Next machine: a big open flatbed CO2 laser cutter, 150 W, with a full 1500 x 3000 mm working area. It's for sign makers, display builders and furniture shops. They run it themselves, one shift a day, and pay for their own repairs, so the laser source and the wearing parts have to be standard goods that an owner can change with hand tools. It will stand in a room of its own with eyewear at the door, so the bed can stay open. Opening a cover or hitting stop must kill laser and motion, and nothing may restart by itself. We'd build 100 a year.

The head should travel at 700 mm/s both ways and hold 0.5 mm over the full sheet. Most work is 3 to 12 mm sheet. Board up to 18 mm has to be held flat, and 30 mm foam must pass. The bed carries 150 kg. One person should be able to feed a plywood sheet in from the end. Floor space is 4.6 x 2.6 m under a 2.4 m ceiling. The machine comes in through a 2.4 m wide door, weighs no more than 1350 kg, and two people must be able to roll it about and then level it on a poor floor. Power is 110 V, 60 Hz from a NEMA L5-30 outlet. The room already has a chiller (2 to 4 l/min), air in 6 mm tube, a network cable, and fume ducts for a 125 mm hose overhead and a 150 mm hose near the floor.

Aim for a factory cost of about $11,000. Our shop turns and mills parts up to about a metre, saws, welds and powder-coats, and has a sheet laser and a press brake that take 4 m. Castings, mouldings, extrusions, springs, circuit boards and long-bed machining come from regular suppliers, and long-bed machining is dear.

---

**What the machine has to withstand**

The bed load is 1500 N, but the hardest demand is motion: a gantry 2 m wide at 700 mm/s. I estimate it at 96 kg, so it carries ½ × 96 × 0.7² = 24 J. The frame must stay straight over 3 m and still tolerate being rolled across a bad floor.

**1. The tube rides on the gantry**

A tube fixed to the base would keep the gantry light, but the beam path would then vary by up to 3000 + 1500 = 4500 mm, and the spot with it. On the gantry it varies only by the 1500 mm of the cross axis. The price is a heavier gantry. Two mirrors at the near end turn the beam along the cross axis, and a third on the head turns it down. The 30 mm mirrors show a 28 mm opening behind a 1.5 mm lip, which at 45° passes 28/√2 − 1.5√2 = 17.7 mm. I expect a beam of about 14 mm at the far end.

**2. Belts drive the long axis**

- A 25 mm ball screw 3.5 m long whirls at about 15.1 × 10⁷ × 22 / 3500² = 271 rpm. With a 25 mm lead it would need 1680 rpm.
- I use two 25 mm steel-cord HTD 5M belts, one on each side, driven by one 20 mm cross shaft.
- One NEMA 34 stepper drives the shaft through 20:60 teeth. The 24-tooth pulleys move 120 mm a turn, so 700 mm/s is 1050 motor rpm.
- At that speed about 1.7 N m is left: 1.7 × 3 × 0.9 / 0.0191 = 240 N, or 2.5 m/s². At low speed 6 N m gives 848 N, which I rate at 840 N.
- Without the reduction, 6 N m would give only 314 N, and a full step would be 0.6 mm instead of 0.2 mm.
- The reducer pulley sits near mid-shaft, 850 and 894 mm from the belt pulleys, so both sides wind up almost equally: about 0.1 mm at peak force. Slots in the belt grips square the gantry.
- The reducer's short belt is endless and can't pass the shaft's bearings. A spare therefore hangs round the shaft on a slotted ring, which is screwed to a bearing bracket and keeps the belt 16 mm clear of the shaft.

**3. Straight rails on a welded base**

The base is 3760 mm long, well beyond our mills, and long-bed machining would eat into the cost aim. I weld it from S235 tube with 150 x 100 x 8 top rails. Bare 75 x 10 bright flats are jacked level on these and set on 2 mm of steel-filled epoxy. The 20 mm profile rails go on the flats, 1900 mm apart. With 600 N midway between legs 1805 mm apart, a top rail sags 600 × 1805³ / (48 × 210,000 × 11.3 × 10⁶) = 0.03 mm, even without its posts.

**4. A gantry that stays true as the head crosses**

The beam is a 120 x 80 extrusion in 6063, 1780 mm long, with screw ports in its section. The head, about 1.2 kg, changes its sag by only 0.01 mm. End plates and carriages are 15 mm 6061. Each dowel pair has one round hole and one slot, so normal scatter in hole spacing can't stop assembly.

The head runs on one 15 mm rail. A NEMA 23 stepper, the same 3:1 ratio and a 40-tooth 3M pulley also give 120 mm a turn: 0.8 × 3 × 0.9 / 0.0191 = 113 N at full speed.

**5. Holding sheet, and feeding it alone**

Seventy-five blades of 40 x 4 aluminium flat bar stand on edge, 45 mm apart, on three slotted carriers. A knife edge would touch the sheet less, but would make them a part that only we sell. If only ten blades carry the 1500 N, each at mid-span, stress is 150 × 640 / 4 / 1067 = 22 MPa. The carriers are shimmed to the nozzle's path.

Hold-downs take sheet up to 20 mm. The hood's lip is 40 mm above the blades. Fifteen ball transfers on the front deck carry the sheet's tail. They stand 32 mm below the blades, so the operator lifts the leading edge onto the bed.

**6. Smoke from above and below**

A slotted channel under the beam draws beside the cut, and a closed riser takes the smoke past the optics to a 125 mm collar. A bolted post and boom carry the hose. Under the bed, three hoppers with lift-out grates feed a duct with a 150 mm outlet. Screens close this space off from the drive and the electrics.

**7. Rolling and standing**

Six M20 levelling feet carry the machine at work, with the wheels 5 mm off the floor. On an uneven floor the middle pair of casters can take nearly everything, up to 600 kg each, so all six are rated 700 kg.

**8. Stopping**

Key, stop button and seven cover switches are in series: tube lid, focus hatch, head lid, both end doors and both cabinet doors. Without the last three kinds of switch, a lid unscrewed or a door unlocked would leave laser and drives live. Each cabinet door's magnet stands on a 12 mm block, since flat on the door it would sit 13 mm out of line with its switch. Any break drops drives, laser and controller until someone presses start. The axes are level, so I fit no brakes, but a gantry cut off at speed then coasts across an open bed. A spring-applied brake on the cross shaft, with a hand release that works from outside the covers, must halt it whenever the stop circuit opens. The brake's torque, its seat and bracket on the shaft, its feed and the way out for the release are still to be worked out. Buffers 35 mm past the long stroke catch a coasting gantry.

**9. Cables and hoses**

A drag chain beside the bed takes power, signals, earth, water and air to the gantry. A small one on the beam serves the head. The high-voltage supply sits beside the tube, so its lead never flexes. Mains enters through a side wall of the front cabinet, more than 1.5 m from the water unions.

**Making, at 100 a year**

- Frame and hose post: sawn tube and laser-cut plate, welded and coated. No castings.
- Covers, ducts, hoppers, trays: laser-cut and folded sheet, with slots where most long pieces meet the welded frame.
- Beam: extruded, then sawn. Blades: sawn from stock flat bar.
- Carriages, end plates, optics plate: laser-cut, with the locating features milled.
- Shafts, idlers, the spare belt's ring, lens barrel, nozzle: turned. Mirror mounts: milled.
- Tube clamps, magnet blocks: cut from acetal plate.
- Bought: rails, motors, belts, pulleys, bearings, tube, optics, chains, switchgear, feet, casters.

**Assembly**

1. Weld, tap and coat the base; fit casters and feet.
2. Fit the electrical plate, duct and hoppers.
3. Level and grout the pads; fit rails, stops and switches.
4. Fit cross shaft with both short belts round it and hang the spare on its ring, then fit motor, idlers and long belts.
5. Fit carriages, chain tray, deck strips, carriers and blades.
6. Build the beam on a bench and dowel it between the end plates.
7. Add cross drive, head, mirrors, supply and tube.
8. Fit covers, cabinet, hood and hose post; align the mirrors and test the stop circuit.

For a new tube, the lid, two clamp caps, two electrode boots and two water hoses come off; the hoses' ear clips are replaced each time. The rear cap screws lie under the hood's edge and need a short key. Long belts are cut lengths clamped at the carriages and the head, so they change without dismantling the shaft.

**Check against the brief**

- Working area 1500 x 3000: met for the head's reach. Side hold-downs, where fitted, cover up to 16 mm of it at the edge.
- 150 W: met by the tube's rating.
- 700 mm/s: not yet shown. 240 N and 113 N are available at that speed, but the drag of guides, belts, chains and hoses is still to be worked out against them.
- 0.5 mm over the sheet: to be tested; belt stretch, pad levelling and the straightness of the extruded beam decide it. The stretch under acceleration must be calculated first, as it limits how hard the axes may accelerate in a cut.
- 30 mm foam passed: met, at 38 mm.
- 18 mm board held flat: the hold-downs take 20 mm but grip only the edges, so a bowed middle is to be tested.
- 150 kg on the bed: met, with 22 MPa in the blades against a yield of about 170 MPa. One carrier with the whole load midway between cross members sees 1500 × 1215 / 4 / 18,600 = 24 MPa, also far below yield.
- One-person feeding: to be tested, because of the 32 mm lift.
- Floor space: met, about 4.1 x 2.29 m with the post.
- Ceiling: met, boom top about 2.12 m.
- Door: met, about 2.19 m over the levelling feet, with the post off.
- Mass: met at 1138 kg net. A piece-by-piece estimate gives nearer 1200 kg, so it is to be weighed.
- Rolling by two people, levelling: to be tested.
- 110 V, 30 A: met, 23 A at most.
- Air, network and both fume hoses: met, with a 6 mm push-in union, an RJ45 socket, a 125 mm collar and a 150 mm spigot.
- Water: to be tested at 2 l/min, which is also the flow switch's rating. That leaves no margin, so the switch must give way to one that trips lower, yet not below the tube's least safe flow.
- Cover and stop circuit: cutting the power is met in layout for the seven switched covers. It is missed for the screwed rear cover, front panel and skirts round the long axis's drive and guides, each of which needs a switch in the same circuit. Killing the motion is missed: a fast gantry coasts for want of the brake, and its stopping distance is to be tested once that is fitted. A stop loses the job and the axes must home again.
- Owner repairs: met only in part. Tube, optics, belts, bearings and motors are standard goods. So are the blades, though their blunt edge may mark the sheet more than a knife edge would. The short endless belt at the long axis's motor has its spare in place, but the belt after that means opening the cross shaft. The nozzle is missed, as it is our own part: the barrel must take one sold for common CO2 heads, and that nozzle's thread, length and air inlet, with the lens height that they call for, are still to be worked out. Tube change is to be timed. The near end door can't swing fully open while the gantry's rear edge is within about 0.6 m of the hose post.
- $11,000: not costed. Open-loop steppers, belts, the glass tube and grouted pads serve it.

The model below lacks the brake, the bought nozzle, the lower-tripping flow switch and the switches for the screwed covers, and I won't release the machine without them.

design.py (build123d, millimetres) builds the pieces and their assembly, and ends with product, the parts list, where each made piece names the folder of its shop programs. Its other words: bodies: what moves as one, the first standing still; joins: how the copies of a body hold; joints: a tree, each at 0 in the pose drawn; stops: copies that meet at the end of a range; couples: gears, screws, belts and cables; cables: drawn only; order: each copy with the way it comes from, and how far; show: about six seconds of the product at work; carries: the load of its use; yearly: how many are made in a year; spec: the ratings, loads, sizes and flows of such a product; drives: what moves each axis; tools: tool points with their payload. Part 1 of 6:

FILE: design.py
"""Open flatbed CO2 laser cutter, 150 W, with a work area of 1500 x 3000.

x runs along the bed from the rear, y across it and z up from the floor. Long frame and cover pieces are drawn on that
datum, gantry pieces from the rear face of the gantry, and small pieces about their own seat.
"""

import math
from functools import cache

from build123d import *


UP, DOWN, FRONT, REAR, FAR, NEAR = (0, 0, 1), (0, 0, -1), (1, 0, 0), (-1, 0, 0), (0, 1, 0), (0, -1, 0)
SIDES = (-1, 1)  # near, far
ON_BASE, HANGING = (Align.CENTER, Align.CENTER, Align.MIN), (Align.CENTER, Align.CENTER, Align.MAX)

# Metric screws
PITCH = {3: 0.5, 4: 0.7, 5: 0.8, 6: 1, 8: 1.25, 10: 1.5, 16: 2, 20: 2.5}
CLEAR = {3: 3.4, 4: 4.5, 5: 5.5, 6: 6.6, 8: 9, 10: 11}
CAP_HEAD = {3: (5.5, 2.5), 4: (7, 3), 5: (8.5, 4), 6: (10, 5), 8: (13, 6), 10: (16, 8)}  # ISO 4762: head, key
BUTTON_HEAD = {3: (5.7, 1.65, 2), 4: (7.6, 2.2, 2.5), 5: (9.5, 2.75, 3)}  # ISO 7380: head, height, key
WASHER = {4: (4.3, 9, 0.8), 5: (5.3, 10, 1), 6: (6.4, 12, 1.6), 8: (8.4, 16, 1.6), 10: (10.5, 20, 2)}  # ISO 7089
CLINCH = {3: (4.2, 6.3, 1.5), 4: (5.4, 7.9, 2), 5: (6.4, 8.7, 2)}  # shank, body, its height
TAPPING_PILOT = 3.2
DOWEL_D, DOWEL_L, DOWEL_IN = 6, 24, 12  # ISO 2338 m6 in holes reamed H7
DOWEL_SLOT_W, DOWEL_SLIDE = DOWEL_D + 0.04, 2  # the second dowel of each pair stands in a slot that points at the first
WELD_SLIDE = 8  # long pieces meet the welded base with slots
STUD_L, TOOTHED_WASHER = 12, (4.3, 8, 1)  # DIN 6798 A, as clamped

# Sheet
THIN, SKIN, STIFF, STRAP = 1.2, 1.5, 2, 3
LONG_R, WIDE_R = 5, 7  # long folds are air-bent in a wide die

# Welded base
HALF_WIDTH, DECK_Z, FRAME_Y = 1050, 810, 1000
UNDER_DECK = DECK_Z - SKIN
TUBE_WALL, TUBE_R, LOW_WALL, HEAVY_WALL, LEG_R = 5, 8, 4, 8, 12  # the heavy wall takes M8 threads
LEG_X, LEG_W, LEG_D = (270, 2075, 3880), 150, 100
LEG_Y, FRAME_IN = FRAME_Y - LEG_D / 2, FRAME_Y - LEG_D
FRAME_REAR, FRAME_FRONT = LEG_X[0] - LEG_W / 2, LEG_X[2] + LEG_W / 2
FOOT_Z, FOOT_T, FOOT_W, FOOT_IN, FOOT_OUT, STUD_OUT = 80, 12, 170, 60, 130, 92  # from the leg's centre
GUSSET, GUSSET_T, GUSSET_X = 75, 6, 63
TOP_RAIL_Z, TOP_RAIL_H = 540, 150
RAIL_TOP = TOP_RAIL_Z + TOP_RAIL_H
TIE, LOW_Z = 80, 155
LOW_TOP = LOW_Z + TIE
POST_X, POST_W, POST_WALL = (1070, 2785, 3385), 50, 4
CROSS_PITCH, CROSS_Z = 1215, 550
CROSS_X, CROSS_TOP = [LEG_X[0] + k * CROSS_PITCH for k in range(4)], CROSS_Z + TIE
BED_MID = (CROSS_X[0] + CROSS_X[3]) / 2
CASTER_X, CASTER_Y, CASTER_BOLTS = (LEG_X[0], LEG_X[1], POST_X[2]), 550, (60, 80)
CASTER_PAD = (90, 110, 10)
GUARD_X, GUARD_Z, GUARD_HOLE, SCREEN_X, BELT_SLOT = 240, 410, (-139, 450), 237.5, (32, 11)
VENT = 6
SOCKET_DEPTH = 30
BAY_X, BAY_Y = (LEG_X[1] + LEG_W / 2, POST_X[1] - POST_W / 2), FRAME_Y - TUBE_R
SERVICE_X, SERVICE_Z = {"water in": 2400, "water out": 2450, "air": 2500, "data": 2700}, 330

# Skirts and covers
SKIRT_Z, SKIRT_LIP, SKIRT_SCREW_Y = 415, 49, 1025
BRACKET_L = UNDER_DECK - STRAP - SKIRT_Z - SKIN
BRACKET_X, BRACKET_W, BRACKET_LEG, BRACKET_HOLE = sorted(LEG_X + POST_X), 40, 42, SKIRT_SCREW_Y - FRAME_Y
SLOT_Y, SLOT_X, COVER_Y, COVER_X = 880, (25, 4000), (908, 1043), (8, 4005)
SLOT_OPEN, COVER_LIP = (305, 3830), 30  # a finger's room is left at each end of the stroke
STAY_Y = 600
VENT_SLOT, VENT_ROW, VENT_X, VENT_Z = (6, 80), (20, 16, 100), 130, 640  # under and behind the Y motor: width and length; count, pitch, middle
CHIN_X, CHIN_Z, LEAN, NOSE_R, CHIN_LIP = 4003, 205, 9.5, 45, 30
NOSE_X = CHIN_X + (DECK_Z - CHIN_Z) * math.tan(math.radians(LEAN))
DOOR_W, DOOR_H, DOOR_D, DOOR_GAP, DOOR_UP, DOOR_LAP, DOOR_AIR = 730, 340, 12, 2, 290, 20, 0.5  # DOOR_UP: along the leaning face
DOOR_Y, DOOR_PULL, DOOR_LOCK = DOOR_GAP + DOOR_W / 2, 18, -322  # pull and lock from the door's middle
DOOR_HINGES = (-110, 110)
NAME_PLATE, NAME_UP = (290, 28), 543
PULL_HOLE, PULL_RIM = (30, 80), 7
HINGE_D, HINGE_L, HINGE_PIN, HINGE_PIN_L, HINGE_OFF = 10, 50, 6, 20, 6.5
LIFT_PLAY = 0.5  # a screw's head stands this far over one hinge of each door, so that the door can't be lifted off
CATCH, CATCH_AT = (13, DOOR_AIR + DOOR_D - THIN), (13, DOOR_UP + 120)  # a magnet keeps each leaning door shut while it is unlocked
LOCK_D, LOCK_DEPTH, LOCK_SQUARE, CAM_REACH = 19, 14.2, 6.5, 36
BALL_PITCH, BALL_ROWS, BALL_SCREWS = 232, ((4018, 7), (3912, 8)), 46
POD_Y, POD_BACK = 900, ((4016, 1030), (3918, 1030), (4012, 811))
POD_FACE = ((4092, 789), (4092, 900), (4019, 1030))
POD_HOLE, POD_HOLE_D = (POD_BACK[2][0] + 20, (POD_Y + HALF_WIDTH) / 2), 30
KEY_PANEL, KEY_OPENING, KEY_SCREWS = (142, 136), (116, 116), (130, 122)
KEYPAD, KEYPAD_HOLE, KEYPAD_SCREWS, KEYPAD_UP = (120, 68), (98, 56), (108, 50), -24
BUTTON_D, BUTTON_PITCH, BUTTON_UP = 22, 39, 36
INLET_AT, INLET_D, INLET_DEPTH, INLET_FLANGE, INLET_SCREWS = (4010, 725), 52, 55, (77, 3), 64  # in the cabinet's far cheek
ISOLATOR_AT, ISOLATOR, ISOLATOR_NECK, ISOLATOR_SHAFT, HANDLE = (3992, 615), (45, 55), 10, (6, 24), (48, 12, 22, 13.5)  # handle: disc, grip, height, socket
FLOOR_VENTS, CHEEK_VENTS = ((4, 18), 3980, (60, 12)), ((4, 50), 4000, (12, 10, 500))  # air rises through the cabinet: slot, x and row

# Hose post
MAST_X, MAST_Y, MAST_W, MAST_WALL, MAST_Z = 2050, -1175, 40, 3, (270, 1545)
BOOM_L, BOOM_RISE, ARM_H = 1175, 28.5, 80
MAST_FLANGE, MAST_BOLTS = (90, 150, 10), (64, 116)
HOSE_D, HOOK_D, HOOK_R, HOOK_DROP, HOOK_AT, HOOK_LAP, HOOK_WRAP = 125, 10, 70, 175, 1150, 30, 190

# Bed
BED_L, BED_Y, BAR_W, BAR_H, BAR_WALL, BAR_R, BAR_ACCESS = 3475, 800, 30, 50, 5, 2, 10
BED_REAR, BED_FRONT, BAR_Y = BED_MID - BED_L / 2, BED_MID + BED_L / 2, BED_Y - BAR_W / 2
BAR_TOP = UNDER_DECK + BAR_H
BAR_SCREWS = [k * 780 for k in range(-2, 3)]
STRIP_L, STRIP_Y, STRIP_FOOT, STRIP_LIP, STRIP_NOTCH = 3705, 765, 30, 20, 75
DECK_SCREW_X, DECK_SCREW_Y = BED_L / 2 + 20, (800, 855)
CARRIER_Y, CARRIER_TOP, CARRIER_FOOT = (-640, 0, 640), 850, 30
SHIM = (24, 2)  # square and nominal height of the packs that level the carriers to the nozzle's path
BLADES, BLADE_PITCH, BLADE_T, BLADE_H, BLADE_L, BLADE_TOP = 75, 45, 4, 40, 1530, 865
BLADE_X = [(k - BLADES // 2) * BLADE_PITCH for k in range(BLADES)]
SHEET_X, SHEET_T = (500, 3790), 6
SHEET_TOP = BLADE_TOP + SHEET_T
CLIP_SEAT_X, CLIP_Y = [2220 + 380 * k for k in range(5)], [k * 360 for k in range(-2, 3)]  # the front hold-downs move to the spare side seats for a shorter sheet
CLIP_X, CLIP_IN = CLIP_SEAT_X[-3:], 6.5  # the seats lie inboard of the bars' middle
CLIP_W, CLIP_T, CLIP_TOE, CLIP_HEEL, CLIP_TAIL, CLIP_SLIDE, HEEL_L = 45, 4, 38, 17, 8, 7, 30  # the heel screw is set to the sheet, up to 20 thick

# Fume extraction under the bed
DUCT_X, DUCT_Y, DUCT_TOP, DUCT_LIP, DUCT_PORT = (215, 3460), 130, 405, 30, 150
HOPPER_X = [x + CROSS_PITCH / 2 for x in CROSS_X[:3]]
HOPPER_FLOOR, HOPPER_Y, HOPPER_KNEE, HOPPER_RIM, HOPPER_SCREW_Z, HOPPER_SCREW_Y = 240, 732, 585, 40, 608, (-500, 0, 500)
HOPPER_SEAM, HOPPER_RELIEF = 0.25, 3  # each flap's edge from the mitre, and from the floor's corner
GRATE, GRATE_SLOT, GRATE_ROWS = (220, 220, 30), (3, 80), ((2, 100), (24, 8))
OUTLET_TAB, OUTLET_PLAY, OUTLET_SCREW_X = (100, 30), 0.2, DUCT_X[0] + 20

# Gantry, from its rear face
GANTRY_X, GANTRY_D = 2130, 560
Y_TRAVEL = (-1900, 1100)
X_TRAVEL = (-750, 750)
HOUSING_Y, HOUSING_Z, HOUSING_R, END_DOOR_Z, END_DOOR_BACK = 905, (875, 1257), 55, 975, 12
HOUSING_FACE = HALF_WIDTH - SKIN - DOOR_AIR
END_LOCK, END_HINGES = (505, 1085), (1020, 1150)
HOOD_X, HOOD_Z, HOOD_R, HOOD_LIP = (7, 553), (905, 1250), 12, 27  # work up to 38 thick passes under the hood
HOOD_TAB_Z, HOOD_TAB_HOLE, HOOD_TAB_ACCESS, HOOD_SCREW_Z = (1000, 1212), 16, 12, 951
WINDOW_Y, WINDOW_Z, PANE_LAP, PANE_T, PANE_SLOT = (-555, 838), (952, 1195), 25, 4, (5, 3)
TUBE_OPENING, HEAD_OPENING, HATCH_OPENING = ((50, 290), (-870, 870)), ((355, 516), (-460, 870)), ((355, 516), (-870, -502))  # x and y
LID_LAP, TUBE_LID_PITCH, HEAD_LID_PITCH = 20, 560, 420
PULL_X, PULL_Y = (190, 400), (-680, 70, 820)
COLLAR, COLLAR_H = (432, 190), 45
GUARD, GUARD_STUDS, GUARD_EAR, GUARD_BORE, GUARD_OFF = (36, 26, 13), 22, 4, 11, 15  # a cover's switch and its magnet; the switch's middle from the opening's edge
GUARD_SPAN, LID_GUARD_Y, DOOR_GUARD_X = GUARD[1] + 5, (-740, -780, -300), 470  # lids: tube, focus hatch, head
CABINET_GUARD_UP, MAGNET_SPACER, MAGNET_STUD_L = 80, 12, 25  # from the door's middle, up on the far door and down on the near one; a block sets the magnet back, level with its switch
END_OPENING = ((30, GANTRY_D - 30), (END_DOOR_Z + 20, HOUSING_Z[1] - 30))

# Fume extraction on the gantry: the intake lies under the beam, and a closed riser takes the smoke past the optics
SUCTION_X, SUCTION_Y, SUCTION_Z, SUCTION_LIP, SUCTION_SLOT, SUCTION_ROW = (212, 402), 770, 906, 26, (8, 32), (30, 50)
SUCTION_SCREW_Y = ((-740, -370, 0, 385), (-735, -245, 245, 735))  # into the shelf and the beam
RISER_X, RISER_Z, RISER_W, RISER_FLANGE, RISER_SCREWS, RISER_SEAL = (222, 294, 512), (1182, 1240), 200, (88, 250), (36, 226), (150, 14)

# Y guides and drive
RAIL_PITCH = 60
Y_RAIL_HOLES, PAD_W, PAD_T, GROUT_T = 58, 75, 10, 2  # the base is too long for the mill, so the bare pads are jacked level on it and grouted
PAD_ROW, PAD_SCREW_Y, PAD_HOLE, PAD_JACK_X = (9, 420), 29, 7.5, 20  # a screw pulls and a set screw pushes at each station, on both sides of the rail
HGR20, HGH20 = (20, 17.5, 9.5, 8.5, 6), (44, 77.5, 30, 4.6, 32, 36, 5)  # rail: width, height, counterbore, its depth, hole
HGR15, HGH15 = (15, 15, 7.5, 5.3, 4.5), (34, 61.4, 28, 4.3, 26, 26, 4)  # block: width, length, height, gap, screws across, along, thread
PAD_TOP = RAIL_TOP + GROUT_T + PAD_T
CARRIAGE_MID, CARRIAGE_L, CARRIAGE_Y, CARRIAGE_Z, PLATE_T = 290, 400, (845, 985), PAD_TOP + HGH20[2], 15
CARRIAGE_TOP, BLOCK_SPAN = CARRIAGE_Z + PLATE_T, 300
Y_RAIL_MID = GANTRY_X + CARRIAGE_MID + sum(Y_TRAVEL) / 2
Y_OVERRUN, X_OVERRUN = 35, 15  # from the work area to the buffer
Y_BUFFER, X_BUFFER = (40, 30, 8, 20), (20, 15, 6, 10)  # diameter, length, stud, its length; two Y buffers take the gantry's 24 J at full speed in 12 mm
Y_STOP, X_STOP = (76, 58, 8, 28, 22, 12), (48, 40, 6, 26, 12, 6)  # width, foot, thickness, screws behind the face and off the middle, bend radius
Y_STOP_Y, X_STOP_X = LEG_Y, 408
SWITCH_D, SWITCH_L, SWITCH_GAP, SWITCH_TRIP = 12, 40, 4, 5  # the switches look at the carriages from the side, and trip just past the work area
Y_SWITCH_PLATE, Y_SWITCH_SCREW_Z = (30, 6), (645, 668)
X_SWITCH_ANGLE, X_SWITCH_X, X_SWITCH_TOP, X_SWITCH_SCREW_Z = (24, 4), 452, 1016, (963, 976)
HTD5, HTD3 = (5, 0.57, 2, 3.05, 2.2), (3, 0.38, 1.4, 1.9, 1.3)  # pitch, pitch line over the tips, belt's back, groove width, depth
SMALL_TEETH, LARGE_TEETH, Y_TEETH, X_TEETH = 20, 60, 24, 40
Y_PULLEY_R = Y_TEETH * HTD5[0] / (2 * math.pi) - HTD5[1]
X_PULLEY_R = X_TEETH * HTD3[0] / (2 * math.pi) - HTD3[1]
Y_BELT_Y, Y_BELT_W, Y_FIRST_Y, Y_FIRST_W, Y_FIRST_SPAN = 872, 25, 22, 15, 133.7  # first stage: belt 475-5M
SPARE_R, SPARE_SPAN, HANGER = 26, 154, (15.5, 3, 6, 40)  # the spare hangs round the shaft on a slotted ring: its depth, its lip's thickness and height, screws apart
CLAMP_L, CLAMP_W, CLAMP_T, CLAMP_SCREWS, GRIP_T, GRIP_SLIDE = 80, 50, 10, (56, 38), 6, 6  # the slide, over a tooth, squares the gantry
SHAFT_X, SHAFT_Z, SHAFT_D = 150, CARRIAGE_Z - CLAMP_T - HTD5[2] - Y_PULLEY_R, 20
CENTRE_SHAFT_L, SIDE_SHAFT_L, SHAFT_GAP, SHAFT_CHAMFER = 600, 585, 2, 1
KEY_W, KEY_L, KEY_DEPTH, KEY_END = 6, 20, 3.5, 15  # DIN 6885
COUPLING_D, COUPLING_L = 40, 60
BEARING_Y, BEARING_PLATE_T, UCFL_BOLTS, UCFL_FLANGE = (215, 800), 10, 90, 11  # UCFL204
NEMA34, NEMA23 = (86, 118, 69.6, 73, 14, 37, 6.5, 10), (57, 82, 47.1, 38.1, 8, 24, 5, 5)  # square, length, holes apart, pilot, shaft, its length, hole, flange
Y_MOTOR_Y, MOTOR_PLATE_T, MOTOR_SLIDE = 48, 6, 6
Y_IDLER_X, IDLER_PLATE_T, IDLER_BOLTS, IDLER_EDGE, JACK_Z = 3830, 10, ((-70, 650), (0, 615)), -100, 650
JACK_BLOCK, JACK_SCREWS, JACK_HEIGHT, JACK_GAP, JACK_L = (16, 40, 14), 26, 6, 13, 40
NIP_GUARD, NIP_GUARD_X, NIP_SCREWS = (30, 25, 33), -39.5, 15  # along the belt, high and across; its middle from the idler
B6001 = (12, 28, 8)
SEAT_R = (B6001[1] - 0.02) / 2  # N7
AXLE_COLLAR, AXLE_PRESS, AXLE_WASHER, ROLLER_FLANGE, ROLLER_BORE = 16, 0.03, (5.3, 15, 1.2), 3, 24  # DIN 9021
TRAY_Y, TRAY_H, TRAY_SCREW_Y, TRAY_HOLES = (769, 862), 25, 846, (2330, 3640)
Y_CHAIN, Y_CHAIN_Y, Y_CHAIN_ENDS, Y_CHAIN_BEND = (64, 30, 60, 40), 808, (2200, 2560), 1510  # width, height, radius, pitch
Y_CHAIN_END, X_CHAIN_END = (70, 35, 35, 5), (40, 22, 18, 4)  # the moving bracket: length, foot, height, screw
GUIDE_X, GUIDE_Z, GUIDE_SCREW_X, GUIDE_ROWS, GUIDE_TIES = (405, 535), (800, 900), 422, (820, 880), (7, 12.5, 489.5)  # ties: count, pitch, middle

# Beam, X guide and drive
BEAM_X, BEAM_Z, BEAM_Y, BEAM_WALL, BEAM_ROOF = (310, 430), (934, 1014), 890, 5, 6
BEAM_TOP, PORT_X, PORT_Z, PORT_BOSS, PORT_D = BEAM_Z[1], (319, 421), (950, 990), 15, 6.8
END_FOOT_X, END_REAR_X, END_KNEE = (140, 440), 40, (850, 910)
END_FOOT_SCREWS, END_TOP_SCREWS = (165, 225, 355, 415), (120, 240, 370)
END_FOOT_PINS, END_TOP_PINS, BEAM_PIN_X, BEAM_PIN_Z, PIN_BOSS, PIN_PORT = (195, 385), (150, 340), (345, 395), 943, 13, 5.7
HOUSING_SCREWS_AT = ((70, 990), (190, 990), (170, 918), (400, 918))
TOP_PLATE_T, TOP_PLATE_Y = 8, (888, 1000)
TOP_PLATE_Z = BEAM_TOP + TOP_PLATE_T
X_RAIL_X, X_RAIL_HOLES = 415, 27
X_BELT_X, X_BELT_Z, X_BELT_W, X_DRIVE_Y, X_IDLER_Y = 360, 1067.5, 15, 960, -860
X_FIRST_Z, X_FIRST_W, X_FIRST_SPAN = 1005.5, 9, 87.9  # first stage: belt 300-3M
X_SPACER_L, CARTRIDGE, CARTRIDGE_SCREW_R = 10, (58, 6, 38, 29), 24  # flange, its height, body, height
X_IDLER_PLATE, X_IDLER_SCREWS, X_IDLER_SLIDE = (42, -20, 60), (22, 40), 12
X_CHAIN, X_CHAIN_X, X_CHAIN_ENDS, X_CHAIN_BEND = (24, 18, 38, 20), 324, (80, 22), -420
SHELF_Z, SHELF_BACK, SHELF_FRONT, SHELF_SCREW_Z = 935, 962, 985, 972
SHELF_SCREW_Y, SHELF_TAB_X, SHELF_TAB_Z = (-800, -400, 0, 400, 800), (100, 250), 960
SHELF_SLIDE = 2  # the middle screw centres the shelf on the beam, the others stand in slots
SHELF_TOP = SHELF_Z + STIFF

# Tube, mirrors and head
HEAD_Z, HEAD_T, HEAD_Y, HEAD_FRONT = BEAM_TOP + HGH15[2], 8, 50, 497
HEAD_TOP, LENS_X = HEAD_Z + HEAD_T, X_RAIL_X + 50
MIRROR_W, MIRROR_BACK, MIRROR_CUT, MIRROR_BORE = 55, 30, 20, 20
MIRROR_GAP, MIRROR_LIP, MIRROR_PLATE_T, MIRROR, MIRROR_THREAD = 2, 1.5, 10, (30, 3), 32  # M32 x 1
MIRROR_APERTURE = MIRROR[0] - 2  # at 45 degrees it passes a beam of 17.7; the beam grows to 14 at the far end of X
ADJUSTERS, SPRINGS, SPRING_L = ((-21, 21), (21, 21), (21, -21)), ((-13, 21), (21, -13)), 10
MIRROR_SIDE_SCREWS, MIRROR_Y = ((22, 22), (22, -2)), -965
MIRROR_FOOT_X, MIRROR_FOOT_Y, MIRROR_FOOT_SLOTS, MIRROR_FOOT_T = (12, 32, 75), 18.5, (54, 29), 8
MIRROR_FOOT_SLIDE, MIRROR_FOOT_BORE = 20, (8, 16)
LIGHT_Z = HEAD_TOP + MIRROR_BACK
TUBE_X, TUBE_D, TUBE_L, TUBE_END = 85, 80, 1650, -900
STAND_Y = [TUBE_END + TUBE_L * k / 4 for k in (1, 3)]
LINER_T, SADDLE_T, SADDLE_W, SADDLE_DROP, SADDLE_SCREWS, SADDLE_EAR = 3, 15, 132, 95, 116, 15
STAND_W, STAND_FOOT, STAND_SCREWS, STAND_SLOT_Z = 110, 40, 70, 1005
SUPPLY, SUPPLY_AT, JUNCTION, JUNCTION_AT = (130, 317, 98), (230, 590), (72, 66, 30), (200, 825)
SLEEVE_D, SLEEVE_L, SLEEVE_FLANGE, SLEEVE_PILOT, SLEEVE_SCREW_X, THUMB_UP = 35, 80, (54, 5), (30, 4), 21.5, 8
BARREL_D, BARREL_L, BARREL_PLAY, BARREL_BORE, OPTIC_THREAD = 25, 83, 0.06, 18, 22  # M22 x 1
NOZZLE_D, NOZZLE_L, NOZZLE_CONE, NOZZLE_SPIGOT, ORIFICE, AIR_DOWN = 28, 30, 14, 6, 2.5, 8
FOCAL_LENGTH, NOZZLE_GAP, LENS, LENS_RING_L, ORING_SQUEEZED = 63.5, 7, (20, 2), 4, 1.3
LENS_UP = FOCAL_LENGTH - NOZZLE_GAP - NOZZLE_L
BARREL_Z = SHEET_TOP + NOZZLE_GAP + NOZZLE_L
FOCUS_TRAVEL = (-SHEET_T, HEAD_Z - SLEEVE_L - BARREL_Z)
G_EIGHTH = (9.7, 0.907)
POINTER, POINTER_D = (483, -39), 12
X_POST_T, X_POST_W, X_POST_TOP, X_POST_SCREW_Y, X_GRIP_SCREWS = 12, 50, 1087, 20, (20, 24)
X_POST_X = X_BELT_X + X_PULLEY_R + HTD3[2]

# Electrical plate: places across the plate, sizes across, up and deep
PANEL_X, PANEL_Y, PANEL_Z, PANEL_MID = CROSS_X[3] - TIE / 2, 885, (205, 577), 400
PANEL_SCREW_Y, PANEL_SCREW_Z = (-850, -280, 280, 850), (215, 567)
UNITS = {"Line filter": (350, (56, 110, 40)), "Motor supply": (210, (115, 215, 50)), "Control supply": (60, (97, 160, 30)),
         "Y driver": (-90, (97, 151, 52)), "X driver": (-220, (76, 118, 34)), "Controller": (-420, (210, 140, 35))}
UNIT_EAR = 14
DIN_AT, DIN_L, DIN_SCREWS, BRANCH = 545, 310, 286, (18, 82, 68)
MODULES = {"Terminal row": (640, (62, 50, 42)), "Breaker": (568, (36, 82, 68)), "Control breaker": (532, BRANCH), "Laser breaker": (512, BRANCH), "Motor breaker": (492, BRANCH),
           "Contactor": (435, (45, 78, 80))}
EARTH_AT, EARTH_BAR, EARTH_PITCH = (560, -100), (180, 12, 10), 20
BOARD_AT, BOARD, BOARD_HOLES, STANDOFF_L = (-640, 0), (100, 70, 1.6), (90, 60), 12
BOARD_PLUGS = {"supply": (27, 24), "controller": (9, 24), "contactor": (-9, 24), "water input": (-27, 24),
               "key": (32, -24), "stop": (16, -24), "guards": (0, -24), "start": (-16, -24), "flow": (-32, -24), "doors": (-42, 0)}
PLUG_H = 9.2
PANEL_HOLES = ((808, 110, 70), (-200, -135, 30))

# Earth studs and cable ties
DOOR_EARTH, CHIN_EARTH_X, FRAME_EARTH_X, GANTRY_EARTH_Y, SHELF_EARTH_X, HOOD_EARTH_Z = 300, 3970, 3925, 820, (268, 60, 290), (1000, 1150)
LID_EARTH_AT = (80, 800)
TIE_BASE, TIE_UP, TIE_LOOP = (19, 4), 9, (9.2, 11.6, 4)  # square and height; the cable above the face; bore, outside and width
SIGNAL_LANE_Y, SKIRT_LANE_Z, DUCT_LANE_Z, SHELF_LANE_X = 930, 600, 300, (152, 210)
BAY_TIE_X, SIDE_TIE_X, SHELF_TIE_Y = (2850, 3250, 3650), (650, 1550, 2450, 3350), (-700, -200, 345)


# Modelling helpers

def listed(value):
    return value if isinstance(value, (list, tuple)) else [value]


def facing(point, way, x=None):
    """The place at a point whose z points that way."""
    return Location(Plane(point, x or (FAR if abs(way[0]) > 0.9 else FRONT), way))


def seats(way, xs, ys, zs):
    """A grid of places that face one way."""
    return [facing((x, y, z), way) for y in listed(ys) for x in listed(xs) for z in listed(zs)]


def pair(span, middle=0):
    return [middle - span / 2, middle + span / 2]


def row(count, pitch, middle=0):
    return [middle + (k - (count - 1) / 2) * pitch for k in range(count)]


def on(homes, places):
    """The places, carried along by each home."""
    return [home * at for home in listed(homes) for at in listed(places)]


def raised(places, height):
    return on(places, Pos(0, 0, height))


def behind(places, depth):
    """The places seen from the other side of a wall."""
    return on(places, Pos(0, 0, -depth) * Rot(180, 0, 0))


def both(places):
    """Places of the far side, after their mirror images on the near side."""
    ways = [(at.position, at.z_axis.direction) for at in places]
    return [facing((p.X, -p.Y, p.Z), (w.X, -w.Y, w.Z)) for p, w in ways] + places


def block(xs, ys, zs, mode=Mode.ADD):
    with Locations((min(xs), min(ys), min(zs))):
        Box(abs(xs[1] - xs[0]), abs(ys[1] - ys[0]), abs(zs[1] - zs[0]), align=Align.MIN, mode=mode)


def boss(d, z0, z1, places=Pos(), mode=Mode.ADD):
    with Locations(*raised(places, z0)):
        Cylinder(d / 2, z1 - z0, align=ON_BASE, mode=mode)


def drill(d, depth, places):
    boss(d, -depth, 0, places, Mode.SUBTRACT)


def blind_hole(d, depth, places):
    drill(d, depth, places)
    with Locations(*raised(places, -depth)):
        Cone(0, d / 2, 0.3 * d, align=HANGING, mode=Mode.SUBTRACT)


def blind_tap(m, depth, places):
    """A thread, and the tap drill's hole three pitches past it."""
    drill(m, depth, places)
    blind_hole(m - PITCH[m], depth + 3 * PITCH[m], places)


def slots(d, slide, depth, places, turn=0):
    with BuildSketch(*listed(places)) as sketch:
        SlotCenterToCenter(slide, d, rotation=turn)
    for face, at in zip(sketch.sketch.faces(), listed(places)):
        extrude(face, depth, dir=-at.z_axis.direction, mode=Mode.SUBTRACT)


def dowel_seats(depth, places):
    """A round hole that locates, and a slot along x that only clocks."""
    drill(DOWEL_D, depth, places[0])
    slots(DOWEL_SLOT_W, DOWEL_SLIDE, depth, places[1])


def windows(w, h, r, depth, places):
    for at in listed(places):
        with BuildSketch(at) as sketch:
            RectangleRounded(w, h, r)
        extrude(sketch.sketch, -depth, mode=Mode.SUBTRACT)


def outline(points, plane=Plane.XY):
    """A polygon, anticlockwise; a third number rounds that corner."""
    with BuildSketch(plane) as sketch:
        Polygon(*[p[:2] for p in points], align=None)
        for p in points:
            if len(p) > 2:
                fillet(sketch.vertices().sort_by_distance(p[:2])[0], p[2])
    return sketch.sketch


def plate(xs, ys, r, plane=Plane.XY):
    return outline([(xs[0], ys[0], r), (xs[1], ys[0], r), (xs[1], ys[1], r), (xs[0], ys[1], r)], plane)


def across(y):
    """The x-z plane at y; its normal points to the near side."""
    return Plane.XZ.offset(-y)


def hollow(w, h, wall, r, plane):
    """The section of a rectangular tube."""
    with BuildSketch(plane) as sketch:
        RectangleRounded(w, h, r)
        if r > wall:
            RectangleRounded(w - 2 * wall, h - 2 * wall, r - wall, mode=Mode.SUBTRACT)
        else:
            Rectangle(w - 2 * wall, h - 2 * wall, mode=Mode.SUBTRACT)
    return sketch.sketch


def folded(points, t, plane, radius=None):
    """The section of folded sheet. The metal lies left of the points; a third number is that corner's own inside radius."""
    face = [Vector(*p[:2]) for p in points]
    lefts = [Vector(0, 0, 1).cross((b - a).normalized()) for a, b in zip(face, face[1:])]
    front, back = [points[0]], [tuple(face[0] + lefts[0] * t)[:2]]
    for p, corner, a, b in zip(points[1:], face[1:], lefts, lefts[1:]):
        r, to_left = p[2] if len(p) > 2 else radius or t, a.cross(b).Z > 0
        front.append((*p[:2], r + t * to_left))
        back.append((*tuple(corner + (a + b) * (t / (1 + a.dot(b))))[:2], r + t * (not to_left)))
    return outline([*front, points[-1], tuple(face[-1] + lefts[-1] * t)[:2], *back[::-1]], plane)


def edge(point, out, up):
    """The middle of a sheet's edge, on the face that becomes the outside of a bend."""
    return facing(point, up, tuple(Vector(out).cross(Vector(up))))


def flange(at, width, length, t, angle=90, far_width=None, relief=False, radius=None):
    """Folds a flange up from an edge, and gives its free edge."""
    outer = (radius or t) + t
    if relief:
        with Locations(at):
            Box(width + 4 * t, 4 * t, t, align=(Align.CENTER, Align.MIN, Align.MIN), mode=Mode.SUBTRACT)
        slots(2 * t, 2 * t, t, on(at, seats(UP, pair(width + 2 * t), 0, t)), 90)
    with BuildSketch(at * Rot(90, 0, 0)) as section:
        Rectangle(width, t, align=(Align.CENTER, Align.MIN))
    revolve(section.sketch, (at * Pos(0, 0, outer)).x_axis, angle)
    root, tip = at * Pos(0, 0, outer) * Rot(angle, 0, 0) * Pos(0, 0, -outer), (far_width or width) / 2
    extrude(outline([(-width / 2, 0), (width / 2, 0), (tip, length), (-tip, length)], Plane(root)), t)
    return root * Pos(0, length, 0)


def pan(l, w, h, t):
    """A tray of folded sheet that stands on z = 0."""
    l, w = l - 4 * t, w - 4 * t
    Box(l, w, t, align=ON_BASE)
    for s in SIDES:
        flange(edge((s * l / 2, 0, 0), (s, 0, 0), UP), w, h - 2 * t, t)
        flange(edge((0, s * w / 2, 0), (0, s, 0), UP), l, h - 2 * t, t)


def turned(profile):
    """Revolves (radius, z) points about z."""
    revolve(outline(profile, Plane.XZ), Axis.Z)


def hexagon(af, z0, z1, mode=Mode.ADD, at=Pos()):
    with BuildSketch(at * Pos(0, 0, z0)) as sketch:
        RegularPolygon(af / 2, 6, major_radius=False)
    extrude(sketch.sketch, z1 - z0, mode=mode)


# Seats of the screws: the face under the head, on the far side where there are two

GANTRY = Pos(GANTRY_X, 0, 0)
FACE = facing((CHIN_X, 0, CHIN_Z), (math.cos(math.radians(LEAN)), 0, -math.sin(math.radians(LEAN))), FAR)
POD_SLOPE = (Vector(*POD_FACE[2]) - Vector(*POD_FACE[1])).normalized()
POD = facing(((POD_FACE[1][0] + POD_FACE[2][0]) / 2, (POD_Y + HALF_WIDTH) / 2, (POD_FACE[1][1] + POD_FACE[2][1]) / 2), (POD_SLOPE.Y, 0, -POD_SLOPE.X), FAR)
PANEL = facing((PANEL_X, 0, PANEL_MID), FRONT)
BOOM = Pos(MAST_X, MAST_Y, MAST_Z[1]) * Rot(BOOM_RISE - 90, 0, 0)
HOOK = Pos((BOOM * Pos(0, MAST_W / 2, HOOK_AT)).position)
SLOPE = Rot(-45, 0, 0)  # a mirror's back, in its block
MIRROR_FEET = [Pos(TUBE_X, MIRROR_Y, 0), Pos(LENS_X, MIRROR_Y, 0) * Rot(0, 0, 90)]
MIRROR_BLOCKS = [*on(MIRROR_FEET, facing((0, 0, LIGHT_Z), NEAR, UP)), Pos(LENS_X, 0, LIGHT_Z)]
Y_STOP_X = pair(Y_TRAVEL[1] - Y_TRAVEL[0] + CARRIAGE_L + 2 * (Y_BUFFER[1] + Y_OVERRUN), Y_RAIL_MID)
X_STOP_Y = X_TRAVEL[1] + HEAD_Y + X_BUFFER[1] + X_OVERRUN
Y_STOPS = [Pos(x, s * Y_STOP_Y, RAIL_TOP) * Rot(0, 0, turn) for s in SIDES for x, turn in zip(Y_STOP_X, (0, 180))]
X_STOPS = [Pos(X_STOP_X, s * X_STOP_Y, BEAM_TOP) * Rot(0, 0, -90 * s) for s in SIDES]
Y_STOP_UP, X_STOP_UP = CARRIAGE_Z + 10 - RAIL_TOP, HEAD_Z + HEAD_T / 2 - BEAM_TOP
Y_SWITCH_Z = CARRIAGE_Z + PLATE_T / 2
Y_SWITCH_PLATES = [Pos(x, FRAME_Y, 0) for x in pair(Y_TRAVEL[1] - Y_TRAVEL[0] + CARRIAGE_L + 2 * SWITCH_TRIP, Y_RAIL_MID)]
X_SWITCH_ANGLES = [Pos(0, s * (X_TRAVEL[1] + HEAD_Y + SWITCH_TRIP), 0) for s in SIDES]
Y_JACKS = [facing((Y_IDLER_X + IDLER_EDGE - JACK_GAP, s * FRAME_IN, JACK_Z), (0, -s, 0), FRONT) for s in SIDES]
X_JACK = facing((X_BELT_X, X_IDLER_Y + X_IDLER_PLATE[2] + JACK_GAP, BEAM_TOP), UP, NEAR)
BALLS = [Pos(x, y, DECK_Z) for x, count in BALL_ROWS for y in row(count, BALL_PITCH)]
CASTERS = [Pos(x, s * CASTER_Y, LOW_Z - CASTER_PAD[2]) for x in CASTER_X for s in SIDES]
STANDS = [Pos(TUBE_X, y + SADDLE_T / 2, SHELF_TOP) for y in STAND_Y]
Y_CHAIN_AT = facing((Y_CHAIN_BEND, Y_CHAIN_Y, CROSS_TOP + STIFF), UP, FRONT)
X_CHAIN_AT = facing((X_CHAIN_X, X_CHAIN_BEND, BEAM_TOP), UP, FAR)


def stop_seats(size):
    return seats(UP, -size[3], pair(2 * size[4]), size[2])


def chain_seats(reach):
    """Two screws in the open end of a drag chain's lower run."""
    return seats(UP, pair(20, reach - 20), 0, 2)


def chain_end_seats(size):
    return seats(UP, pair(size[0] / 2 + 2), size[1] - 9, STIFF)


def unit_seats(size):
    return seats(UP, pair(size[0] - 2 * UNIT_EAR), pair(size[1] + UNIT_EAR), STIFF)


Y_SWITCH_SEATS, X_SWITCH_SEATS = seats(FAR, 0, Y_SWITCH_PLATE[1], Y_SWITCH_SCREW_Z), seats(FRONT, BEAM_X[1] + X_SWITCH_ANGLE[1], 0, X_SWITCH_SCREW_Z)
CASTER_SEATS = seats(DOWN, pair(CASTER_BOLTS[0]), pair(CASTER_BOLTS[1]), -4)
JACK_SEATS = seats(UP, -JACK_BLOCK[0] / 2, pair(JACK_SCREWS), JACK_BLOCK[2])
NIP_SEATS = seats(UP, pair(NIP_SCREWS), 0, NIP_GUARD[2])
HANGER_SEATS = seats(FAR, pair(HANGER[3]), sum(HANGER[:2]), 0)
BALL_SEATS = seats(UP, pair(BALL_SCREWS), 0, SKIN)
STAND_SEATS = seats(UP, pair(STAND_SCREWS), STAND_FOOT - 14, STRAP)
MIRROR_FOOT_SEATS = seats(UP, MIRROR_FOOT_SLOTS[0], pair(MIRROR_FOOT_SLOTS[1], MIRROR_FOOT_Y), TOP_PLATE_Z + MIRROR_FOOT_T)
MIRROR_SIDE_SEATS = [facing((x, y, TOP_PLATE_Z + MIRROR_FOOT_BORE[1]), DOWN) for x, y in MIRROR_SIDE_SCREWS]
MAST_SCREWS = seats(NEAR, pair(MAST_BOLTS[0], MAST_X), -FRAME_Y - MAST_FLANGE[2], pair(MAST_BOLTS[1], MAST_Z[0] + ARM_H / 2))
PANEL_SCREWS = seats(REAR, PANEL_X - STRAP, PANEL_SCREW_Y, PANEL_SCREW_Z)
CHIN_SCREWS = seats(FRONT, FRAME_FRONT + SKIN, row(4, 550), CHIN_Z - 18)
DUCT_SCREWS = seats(UP, CASTER_X, pair(2 * DUCT_Y + DUCT_LIP + 2), LOW_TOP + 2 * THIN)
OUTLET = facing((DUCT_X[0], 0, (LOW_TOP + DUCT_TOP) / 2), REAR)
OUTLET_SCREWS = both(seats(FAR, OUTLET_SCREW_X, DUCT_Y, OUTLET.position.Z))
HOPPER_SEATS = [at for s in SIDES for at in seats((-s, 0, 0), s * ((CROSS_PITCH - TIE) / 2 - THIN), HOPPER_SCREW_Y, HOPPER_SCREW_Z)]
TRAY_SCREWS = seats(UP, CROSS_X, TRAY_SCREW_Y, CROSS_TOP + STIFF)
STRIP_SCREWS = seats(UP, CROSS_X, STRIP_Y - 18, CROSS_TOP + STRAP)
CARRIER_SEATS = seats(UP, row(4, CROSS_PITCH), 18, CROSS_TOP + SHIM[1] + STRAP)
DECK_SCREWS = seats(UP, pair(2 * DECK_SCREW_X, BED_MID), DECK_SCREW_Y, DECK_Z)
END_BAR_X = pair(BED_L - BAR_W, BED_MID)
BAR_SEATS = seats(UP, [BED_MID + x for x in BAR_SCREWS] + END_BAR_X, BAR_Y, UNDER_DECK + BAR_WALL)
CLIPS = [*[facing((x, s * (BAR_Y - CLIP_IN), SHEET_TOP), UP, (0, -s, 0)) for s in SIDES for x in CLIP_X], *[facing((END_BAR_X[1] - CLIP_IN, y, SHEET_TOP), UP, REAR) for y in CLIP_Y]]
SKIRT_SCREWS = seats(UP, BRACKET_X, SKIRT_SCREW_Y, DECK_Z) + seats(DOWN, BRACKET_X, SKIRT_SCREW_Y, SKIRT_Z)
STAY_SCREWS = seats(REAR, 0, [s * STAY_Y + BRACKET_HOLE for s in SIDES], CROSS_Z + TIE / 2)
PADS = seats(UP, Y_RAIL_MID, pair(2 * LEG_Y), PAD_TOP - PAD_T)
PAD_SEATS, PAD_JACKS = (seats(UP, row(*PAD_ROW, x), pair(2 * PAD_SCREW_Y), PAD_T) for x in (0, PAD_JACK_X))
Y_RAIL_SCREWS = seats(UP, row(Y_RAIL_HOLES, RAIL_PITCH, Y_RAIL_MID), LEG_Y, PAD_TOP + HGR20[1] - HGR20[3])
Y_IDLER_SCREWS = [facing((Y_IDLER_X + x, FRAME_IN - IDLER_PLATE_T, z), NEAR) for x, z in IDLER_BOLTS]
Y_MOTOR = facing((SHAFT_X, Y_MOTOR_Y, SHAFT_Z - Y_FIRST_SPAN), NEAR)
Y_MOTOR_SCREWS = on(Y_MOTOR, seats(UP, pair(NEMA34[2]), pair(NEMA34[2]), MOTOR_PLATE_T))
Y_CHAIN_FOOT, X_CHAIN_FOOT = on(Y_CHAIN_AT, chain_seats(Y_CHAIN_ENDS[0] - Y_CHAIN_BEND)), on(X_CHAIN_AT, chain_seats(X_CHAIN_ENDS[0] - X_CHAIN_BEND))
Y_CHAIN_END_AT = Pos(Y_CHAIN_ENDS[1] - GANTRY_X - Y_CHAIN_END[0] / 2, Y_CHAIN_Y + Y_CHAIN[0] / 2, CARRIAGE_TOP)
X_CHAIN_END_AT = facing((X_CHAIN_X + X_CHAIN[0] / 2, X_CHAIN_ENDS[1] - X_CHAIN_END[0] / 2, X_POST_TOP + STRAP), UP, NEAR)
Y_CHAIN_HEAD, X_CHAIN_HEAD = on(Y_CHAIN_END_AT, chain_end_seats(Y_CHAIN_END)), on(X_CHAIN_END_AT, chain_end_seats(X_CHAIN_END))
Y_BLOCKS = seats(UP, pair(BLOCK_SPAN, CARRIAGE_MID), LEG_Y, PAD_TOP)
Y_BLOCK_SCREWS = on(Y_BLOCKS, seats(UP, pair(HGH20[5]), pair(HGH20[4]), HGH20[2] + PLATE_T))
END_Y = BEAM_Y + PLATE_T / 2
END_FOOT_SEATS = seats(DOWN, END_FOOT_SCREWS, END_Y, CARRIAGE_Z)
END_TOP_SEATS = seats(UP, END_TOP_SCREWS, END_Y, TOP_PLATE_Z)
FOOT_PINS, TOP_PINS = seats(DOWN, END_FOOT_PINS, END_Y, CARRIAGE_TOP), seats(UP, END_TOP_PINS, END_Y, BEAM_TOP)  # dowels, on the joint's face
BEAM_PINS = seats(FAR, BEAM_PIN_X, BEAM_Y, BEAM_PIN_Z)
Y_CLAMP_SCREWS = seats(DOWN, pair(CLAMP_SCREWS[0], CARRIAGE_MID), pair(CLAMP_SCREWS[1], Y_BELT_Y), CARRIAGE_Z - CLAMP_T - HTD5[2] - GRIP_T)
GUIDE_SCREWS = seats(NEAR, GUIDE_SCREW_X, BEAM_Y - STIFF, GUIDE_ROWS)
BEAM_SCREWS = seats(FAR, PORT_X, BEAM_Y + PLATE_T, PORT_Z)
X_RAIL_SCREWS = seats(UP, X_RAIL_X, row(X_RAIL_HOLES, RAIL_PITCH), BEAM_TOP + HGR15[1] - HGR15[3])
X_BLOCK_SCREWS = seats(UP, pair(HGH15[4], X_RAIL_X), pair(HGH15[5]), HEAD_TOP)
X_IDLER_SEATS = seats(UP, pair(X_IDLER_SCREWS[0], X_BELT_X), X_IDLER_Y + X_IDLER_SCREWS[1], BEAM_TOP + IDLER_PLATE_T)
X_MOTOR = facing((X_BELT_X - X_FIRST_SPAN, X_DRIVE_Y, TOP_PLATE_Z), DOWN)
X_MOTOR_SCREWS = on(X_MOTOR, seats(UP, pair(NEMA23[2]), pair(NEMA23[2]), TOP_PLATE_T))
X_DRIVE = Pos(X_BELT_X, X_DRIVE_Y, TOP_PLATE_Z)
CARTRIDGE_SEATS = [Rot(0, 0, 120 * k + 90) * Pos(CARTRIDGE_SCREW_R, 0, CARTRIDGE[1]) for k in range(3)]
X_POST_SCREWS = seats(UP, X_POST_X + X_POST_T / 2, pair(2 * X_POST_SCREW_Y), X_POST_TOP + STRAP)
X_GRIP_SEATS = seats(REAR, X_POST_X - HTD3[2] - GRIP_T, pair(X_GRIP_SCREWS[0]), pair(X_GRIP_SCREWS[1], X_BELT_Z))
SLEEVE_SEATS = seats(DOWN, pair(2 * SLEEVE_SCREW_X), 0, -SLEEVE_FLANGE[1])
SLEEVE = Pos(LENS_X, 0, HEAD_Z)
SHELF_SCREWS = seats(REAR, BEAM_X[0] - STIFF, SHELF_SCREW_Y, SHELF_SCREW_Z)
SHELF_TAB_SCREWS = seats(NEAR, SHELF_TAB_X, BEAM_Y - STIFF, SHELF_TAB_Z)
SUPPLY_SCREWS = on(Pos(*SUPPLY_AT, SHELF_TOP), unit_seats(SUPPLY)) + on(Pos(*JUNCTION_AT, SHELF_TOP), unit_seats(JUNCTION))
HOUSING_SCREWS = [facing((x, BEAM_Y, z), NEAR) for x, z in HOUSING_SCREWS_AT]
SUCTION_SCREWS = [seats(DOWN, x, ys, z - THIN) for x, ys, z in zip((SUCTION_X[0] - 14, SUCTION_X[1] + 13), SUCTION_SCREW_Y, (SHELF_Z, BEAM_Z[0]))]
RISER = Pos(sum(RISER_X[:2]) / 2, COLLAR[1], SHELF_TOP)
RISER_SEATS = seats(UP, pair(RISER_SCREWS[0]), pair(RISER_SCREWS[1]), STIFF)
HOOD_TAB_SCREWS = seats(FAR, (HOOD_X[0] + HOOD_TAB_HOLE, HOOD_X[1] - HOOD_TAB_HOLE), HOUSING_Y + SKIN, HOOD_TAB_Z)
HOOD_REAR_SCREWS = seats(REAR, HOOD_X[0], row(4, 500), HOOD_SCREW_Z)
PANE_STUDS = seats(REAR, HOOD_X[1], row(5, (WINDOW_Y[1] - WINDOW_Y[0]) / 4, sum(WINDOW_Y) / 2), (WINDOW_Z[0] - 12, WINDOW_Z[1] + 12))
TUBE_LID_SCREWS, HEAD_LID_SCREWS, HATCH_SCREWS = (seats(UP, (xs[0] - LID_LAP / 2, xs[1] + LID_LAP / 2), row(count, pitch, sum(ys) / 2), HOOD_Z[1] + THIN)
                                                  for (xs, ys), count, pitch in ((TUBE_OPENING, 4, TUBE_LID_PITCH), (HEAD_OPENING, 4, HEAD_LID_PITCH), (HATCH_OPENING, 1, 0)))
LID_PULLS = [seats(UP, x, PULL_Y, HOOD_Z[1] + THIN) for x in PULL_X]
# Switches and magnets of tube lid, focus hatch, head lid, end doors and cabinet doors: on the outside of their sheet, facing in
LID_GUARDS, LID_MAGNETS = ([facing((x + s * off, y, z), DOWN, FAR) for x, s, y in zip((TUBE_OPENING[0][1], HATCH_OPENING[0][0], HEAD_OPENING[0][0]), (1, -1, -1), LID_GUARD_Y)]
                           for off, z in ((GUARD_OFF, HOOD_Z[1]), (GUARD_OFF - GUARD_SPAN, HOOD_Z[1] + THIN)))
DOOR_GUARD, DOOR_MAGNET = (seats(NEAR, DOOR_GUARD_X, y, END_OPENING[1][0] - off) for off, y in ((GUARD_OFF, HOUSING_FACE), (GUARD_OFF - GUARD_SPAN, HALF_WIDTH)))
CABINET_GUARDS, CABINET_MAGNETS = (behind([FACE * Pos(s * (DOOR_GAP + DOOR_LAP - off), DOOR_UP + s * CABINET_GUARD_UP, z) * Rot(0, 0, 90) for s in SIDES], 0)
                                   for off, z in ((GUARD_OFF, 0), (GUARD_OFF - GUARD_SPAN, DOOR_AIR + DOOR_D)))
GUARD_SEATS = seats(UP, pair(GUARD_STUDS), 0, 0)
LIFT_STOP = HINGE_L + LIFT_PLAY + CAP_HEAD[4][0] / 2
DOOR_LIFT_SCREWS = on(FACE, seats(UP, pair(2 * (DOOR_GAP + DOOR_W + HINGE_OFF)), DOOR_UP + DOOR_HINGES[1] + LIFT_STOP, 0))
END_LIFT_SCREW = seats(REAR, 0, HALF_WIDTH - SKIN - HINGE_OFF - 1.5, END_HINGES[0] + LIFT_STOP)
CATCHES = on(FACE, seats(UP, pair(2 * CATCH_AT[0]), CATCH_AT[1], 0))
INLET, ISOLATOR_SEAT = (facing((x, HALF_WIDTH, z), FAR, UP) for x, z in (INLET_AT, ISOLATOR_AT))
INLET_SEATS = seats(UP, pair(INLET_SCREWS), 0, INLET_FLANGE[1])
UNIT_SCREWS = [at for y, size in UNITS.values() for at in on(Pos(y, 0, 0), unit_seats(size))]
DIN_SEATS = seats(UP, pair(DIN_SCREWS, DIN_AT), 0, 1)
EARTH_SEATS = seats(UP, row(9, EARTH_PITCH), 0, EARTH_BAR[2])
EARTH_FIXINGS, EARTH_TERMINALS = EARTH_SEATS[::8], EARTH_SEATS[1:-1]
BOARD_SEATS = seats(UP, pair(BOARD_HOLES[0], BOARD_AT[0]), pair(BOARD_HOLES[1], BOARD_AT[1]), 0)
KEY_SEATS = seats(UP, pair(KEY_SCREWS[0]), pair(KEY_SCREWS[1]), STIFF)

KEYPAD_SEATS = seats(UP, pair(KEYPAD_SCREWS[0]), pair(KEYPAD_SCREWS[1], KEYPAD_UP), STIFF + 4)
BUTTON_SEATS = seats(UP, row(3, BUTTON_PITCH), BUTTON_UP, STIFF)  # key, start, stop
FRAME_EARTH = Pos(FRAME_EARTH_X, EARTH_AT[0] + 3 * EARTH_PITCH, LOW_TOP)
CHIN_EARTHS = seats(UP, CHIN_EARTH_X, [*pair(2 * (DOOR_Y + DOOR_EARTH)), EARTH_AT[0] + 2 * EARTH_PITCH], CHIN_Z)
SHELF_EARTHS, HOOD_EARTH = seats(UP, SHELF_EARTH_X, GANTRY_EARTH_Y, SHELF_Z), seats(FRONT, HOOD_X[0], GANTRY_EARTH_Y, HOOD_EARTH_Z)
LID_EARTH = seats(DOWN, *LID_EARTH_AT, HOOD_Z[1] + THIN)
SERVICE = {name: facing((x, BAY_Y, SERVICE_Z), FAR) for name, x in SERVICE_X.items()}


# Welded base

def leg_tube(wall):
    with BuildPart() as leg:
        extrude(hollow(LEG_W, LEG_D, wall, LEG_R, Plane.XY), TOP_RAIL_Z - FOOT_Z)
        drill(VENT + 0.5, wall, seats(NEAR, 0, -LEG_D / 2, TOP_RAIL_Z - FOOT_Z - 60))
    return leg.part


def make_leg():
    return leg_tube(TUBE_WALL)


def make_mast_leg():
    with BuildPart() as leg:
        add(leg_tube(HEAVY_WALL))
        drill(8, MAST_FLANGE[2] + HEAVY_WALL, on((Pos(LEG_X[1], -LEG_Y, FOOT_Z) * Rot(0, 0, 180)).inverse(), MAST_SCREWS))
    return leg.part


def make_foot_plate():
    with BuildPart() as foot:
        extrude(plate(pair(FOOT_W), (-FOOT_IN, FOOT_OUT), 6), -FOOT_T)
        drill(20, FOOT_T, Pos(0, STUD_OUT, 0))
    return foot.part


def make_gusset():
    with BuildPart() as gusset:
        extrude(outline([(0, 0), (GUSSET, 0), (GUSSET, 8), (8, GUSSET), (0, GUSSET)], Plane.YZ), GUSSET_T / 2, both=True)
    return gusset.part


@cache
def top_rail():
    with BuildPart() as rail:
        extrude(hollow(LEG_D, TOP_RAIL_H, HEAVY_WALL, LEG_R, Plane(Pos(FRAME_REAR, LEG_Y, TOP_RAIL_Z + TOP_RAIL_H / 2) * Plane.YZ.location)), FRAME_FRONT - FRAME_REAR)
        drill(6, Y_STOP[2] + HEAVY_WALL, on(Y_STOPS[2:], stop_seats(Y_STOP)))
        drill(6, PAD_T + GROUT_T + HEAVY_WALL, on(PADS[1], PAD_SEATS))
        drill(8, IDLER_PLATE_T + HEAVY_WALL, Y_IDLER_SCREWS)
        drill(5, JACK_BLOCK[2] + HEAVY_WALL, on(Y_JACKS[1], JACK_SEATS))
    return rail.part


def make_far_top_rail():
    with BuildPart() as rail:
        add(top_rail())
        drill(5, Y_SWITCH_PLATE[1] + HEAVY_WALL, on(Y_SWITCH_PLATES, Y_SWITCH_SEATS))
    return rail.part


def make_near_top_rail():
    with BuildPart() as rail:
        add(top_rail())
        mirror(about=Plane.XZ, mode=Mode.REPLACE)
    return rail.part


def make_rail_cap():
    with BuildPart() as cap:
        extrude(plate(pair(LEG_D - 4), pair(TOP_RAIL_H - 4), LEG_R - 2), STIFF)
        drill(VENT + 0.5, STIFF, Pos(0, 0, STIFF))
    return cap.part


def make_rail_pad():
    """Both pads are jacked into one plane within 0.05; the far rail is screwed home last, as the gantry is run along the near one."""
    with BuildPart() as pad:
        Box(Y_RAIL_HOLES * RAIL_PITCH, PAD_W, PAD_T, align=ON_BASE)
        drill(5, PAD_T, seats(UP, row(Y_RAIL_HOLES, RAIL_PITCH), 0, PAD_T))
        drill(PAD_HOLE, PAD_T, PAD_SEATS)
        drill(6, PAD_T, PAD_JACKS)
    return pad.part


def make_low_rail():
    with BuildPart() as rail:
        extrude(hollow(TIE, TIE, LOW_WALL, TUBE_R, Plane.YZ), (LEG_X[1] - LEG_X[0] - LEG_W) / 2, both=True)
        drill(VENT + 0.5, LOW_WALL, seats(DOWN, 0, 0, -TIE / 2))
    return rail.part


def make_frame_post():
    with BuildPart() as post:
        extrude(hollow(POST_W, POST_W, POST_WALL, POST_WALL + 2, Plane.XY), TOP_RAIL_Z - LOW_TOP)
        drill(VENT + 0.5, POST_WALL, seats(NEAR, 0, -POST_W / 2, TOP_RAIL_Z - LOW_TOP - 60))
    return post.part
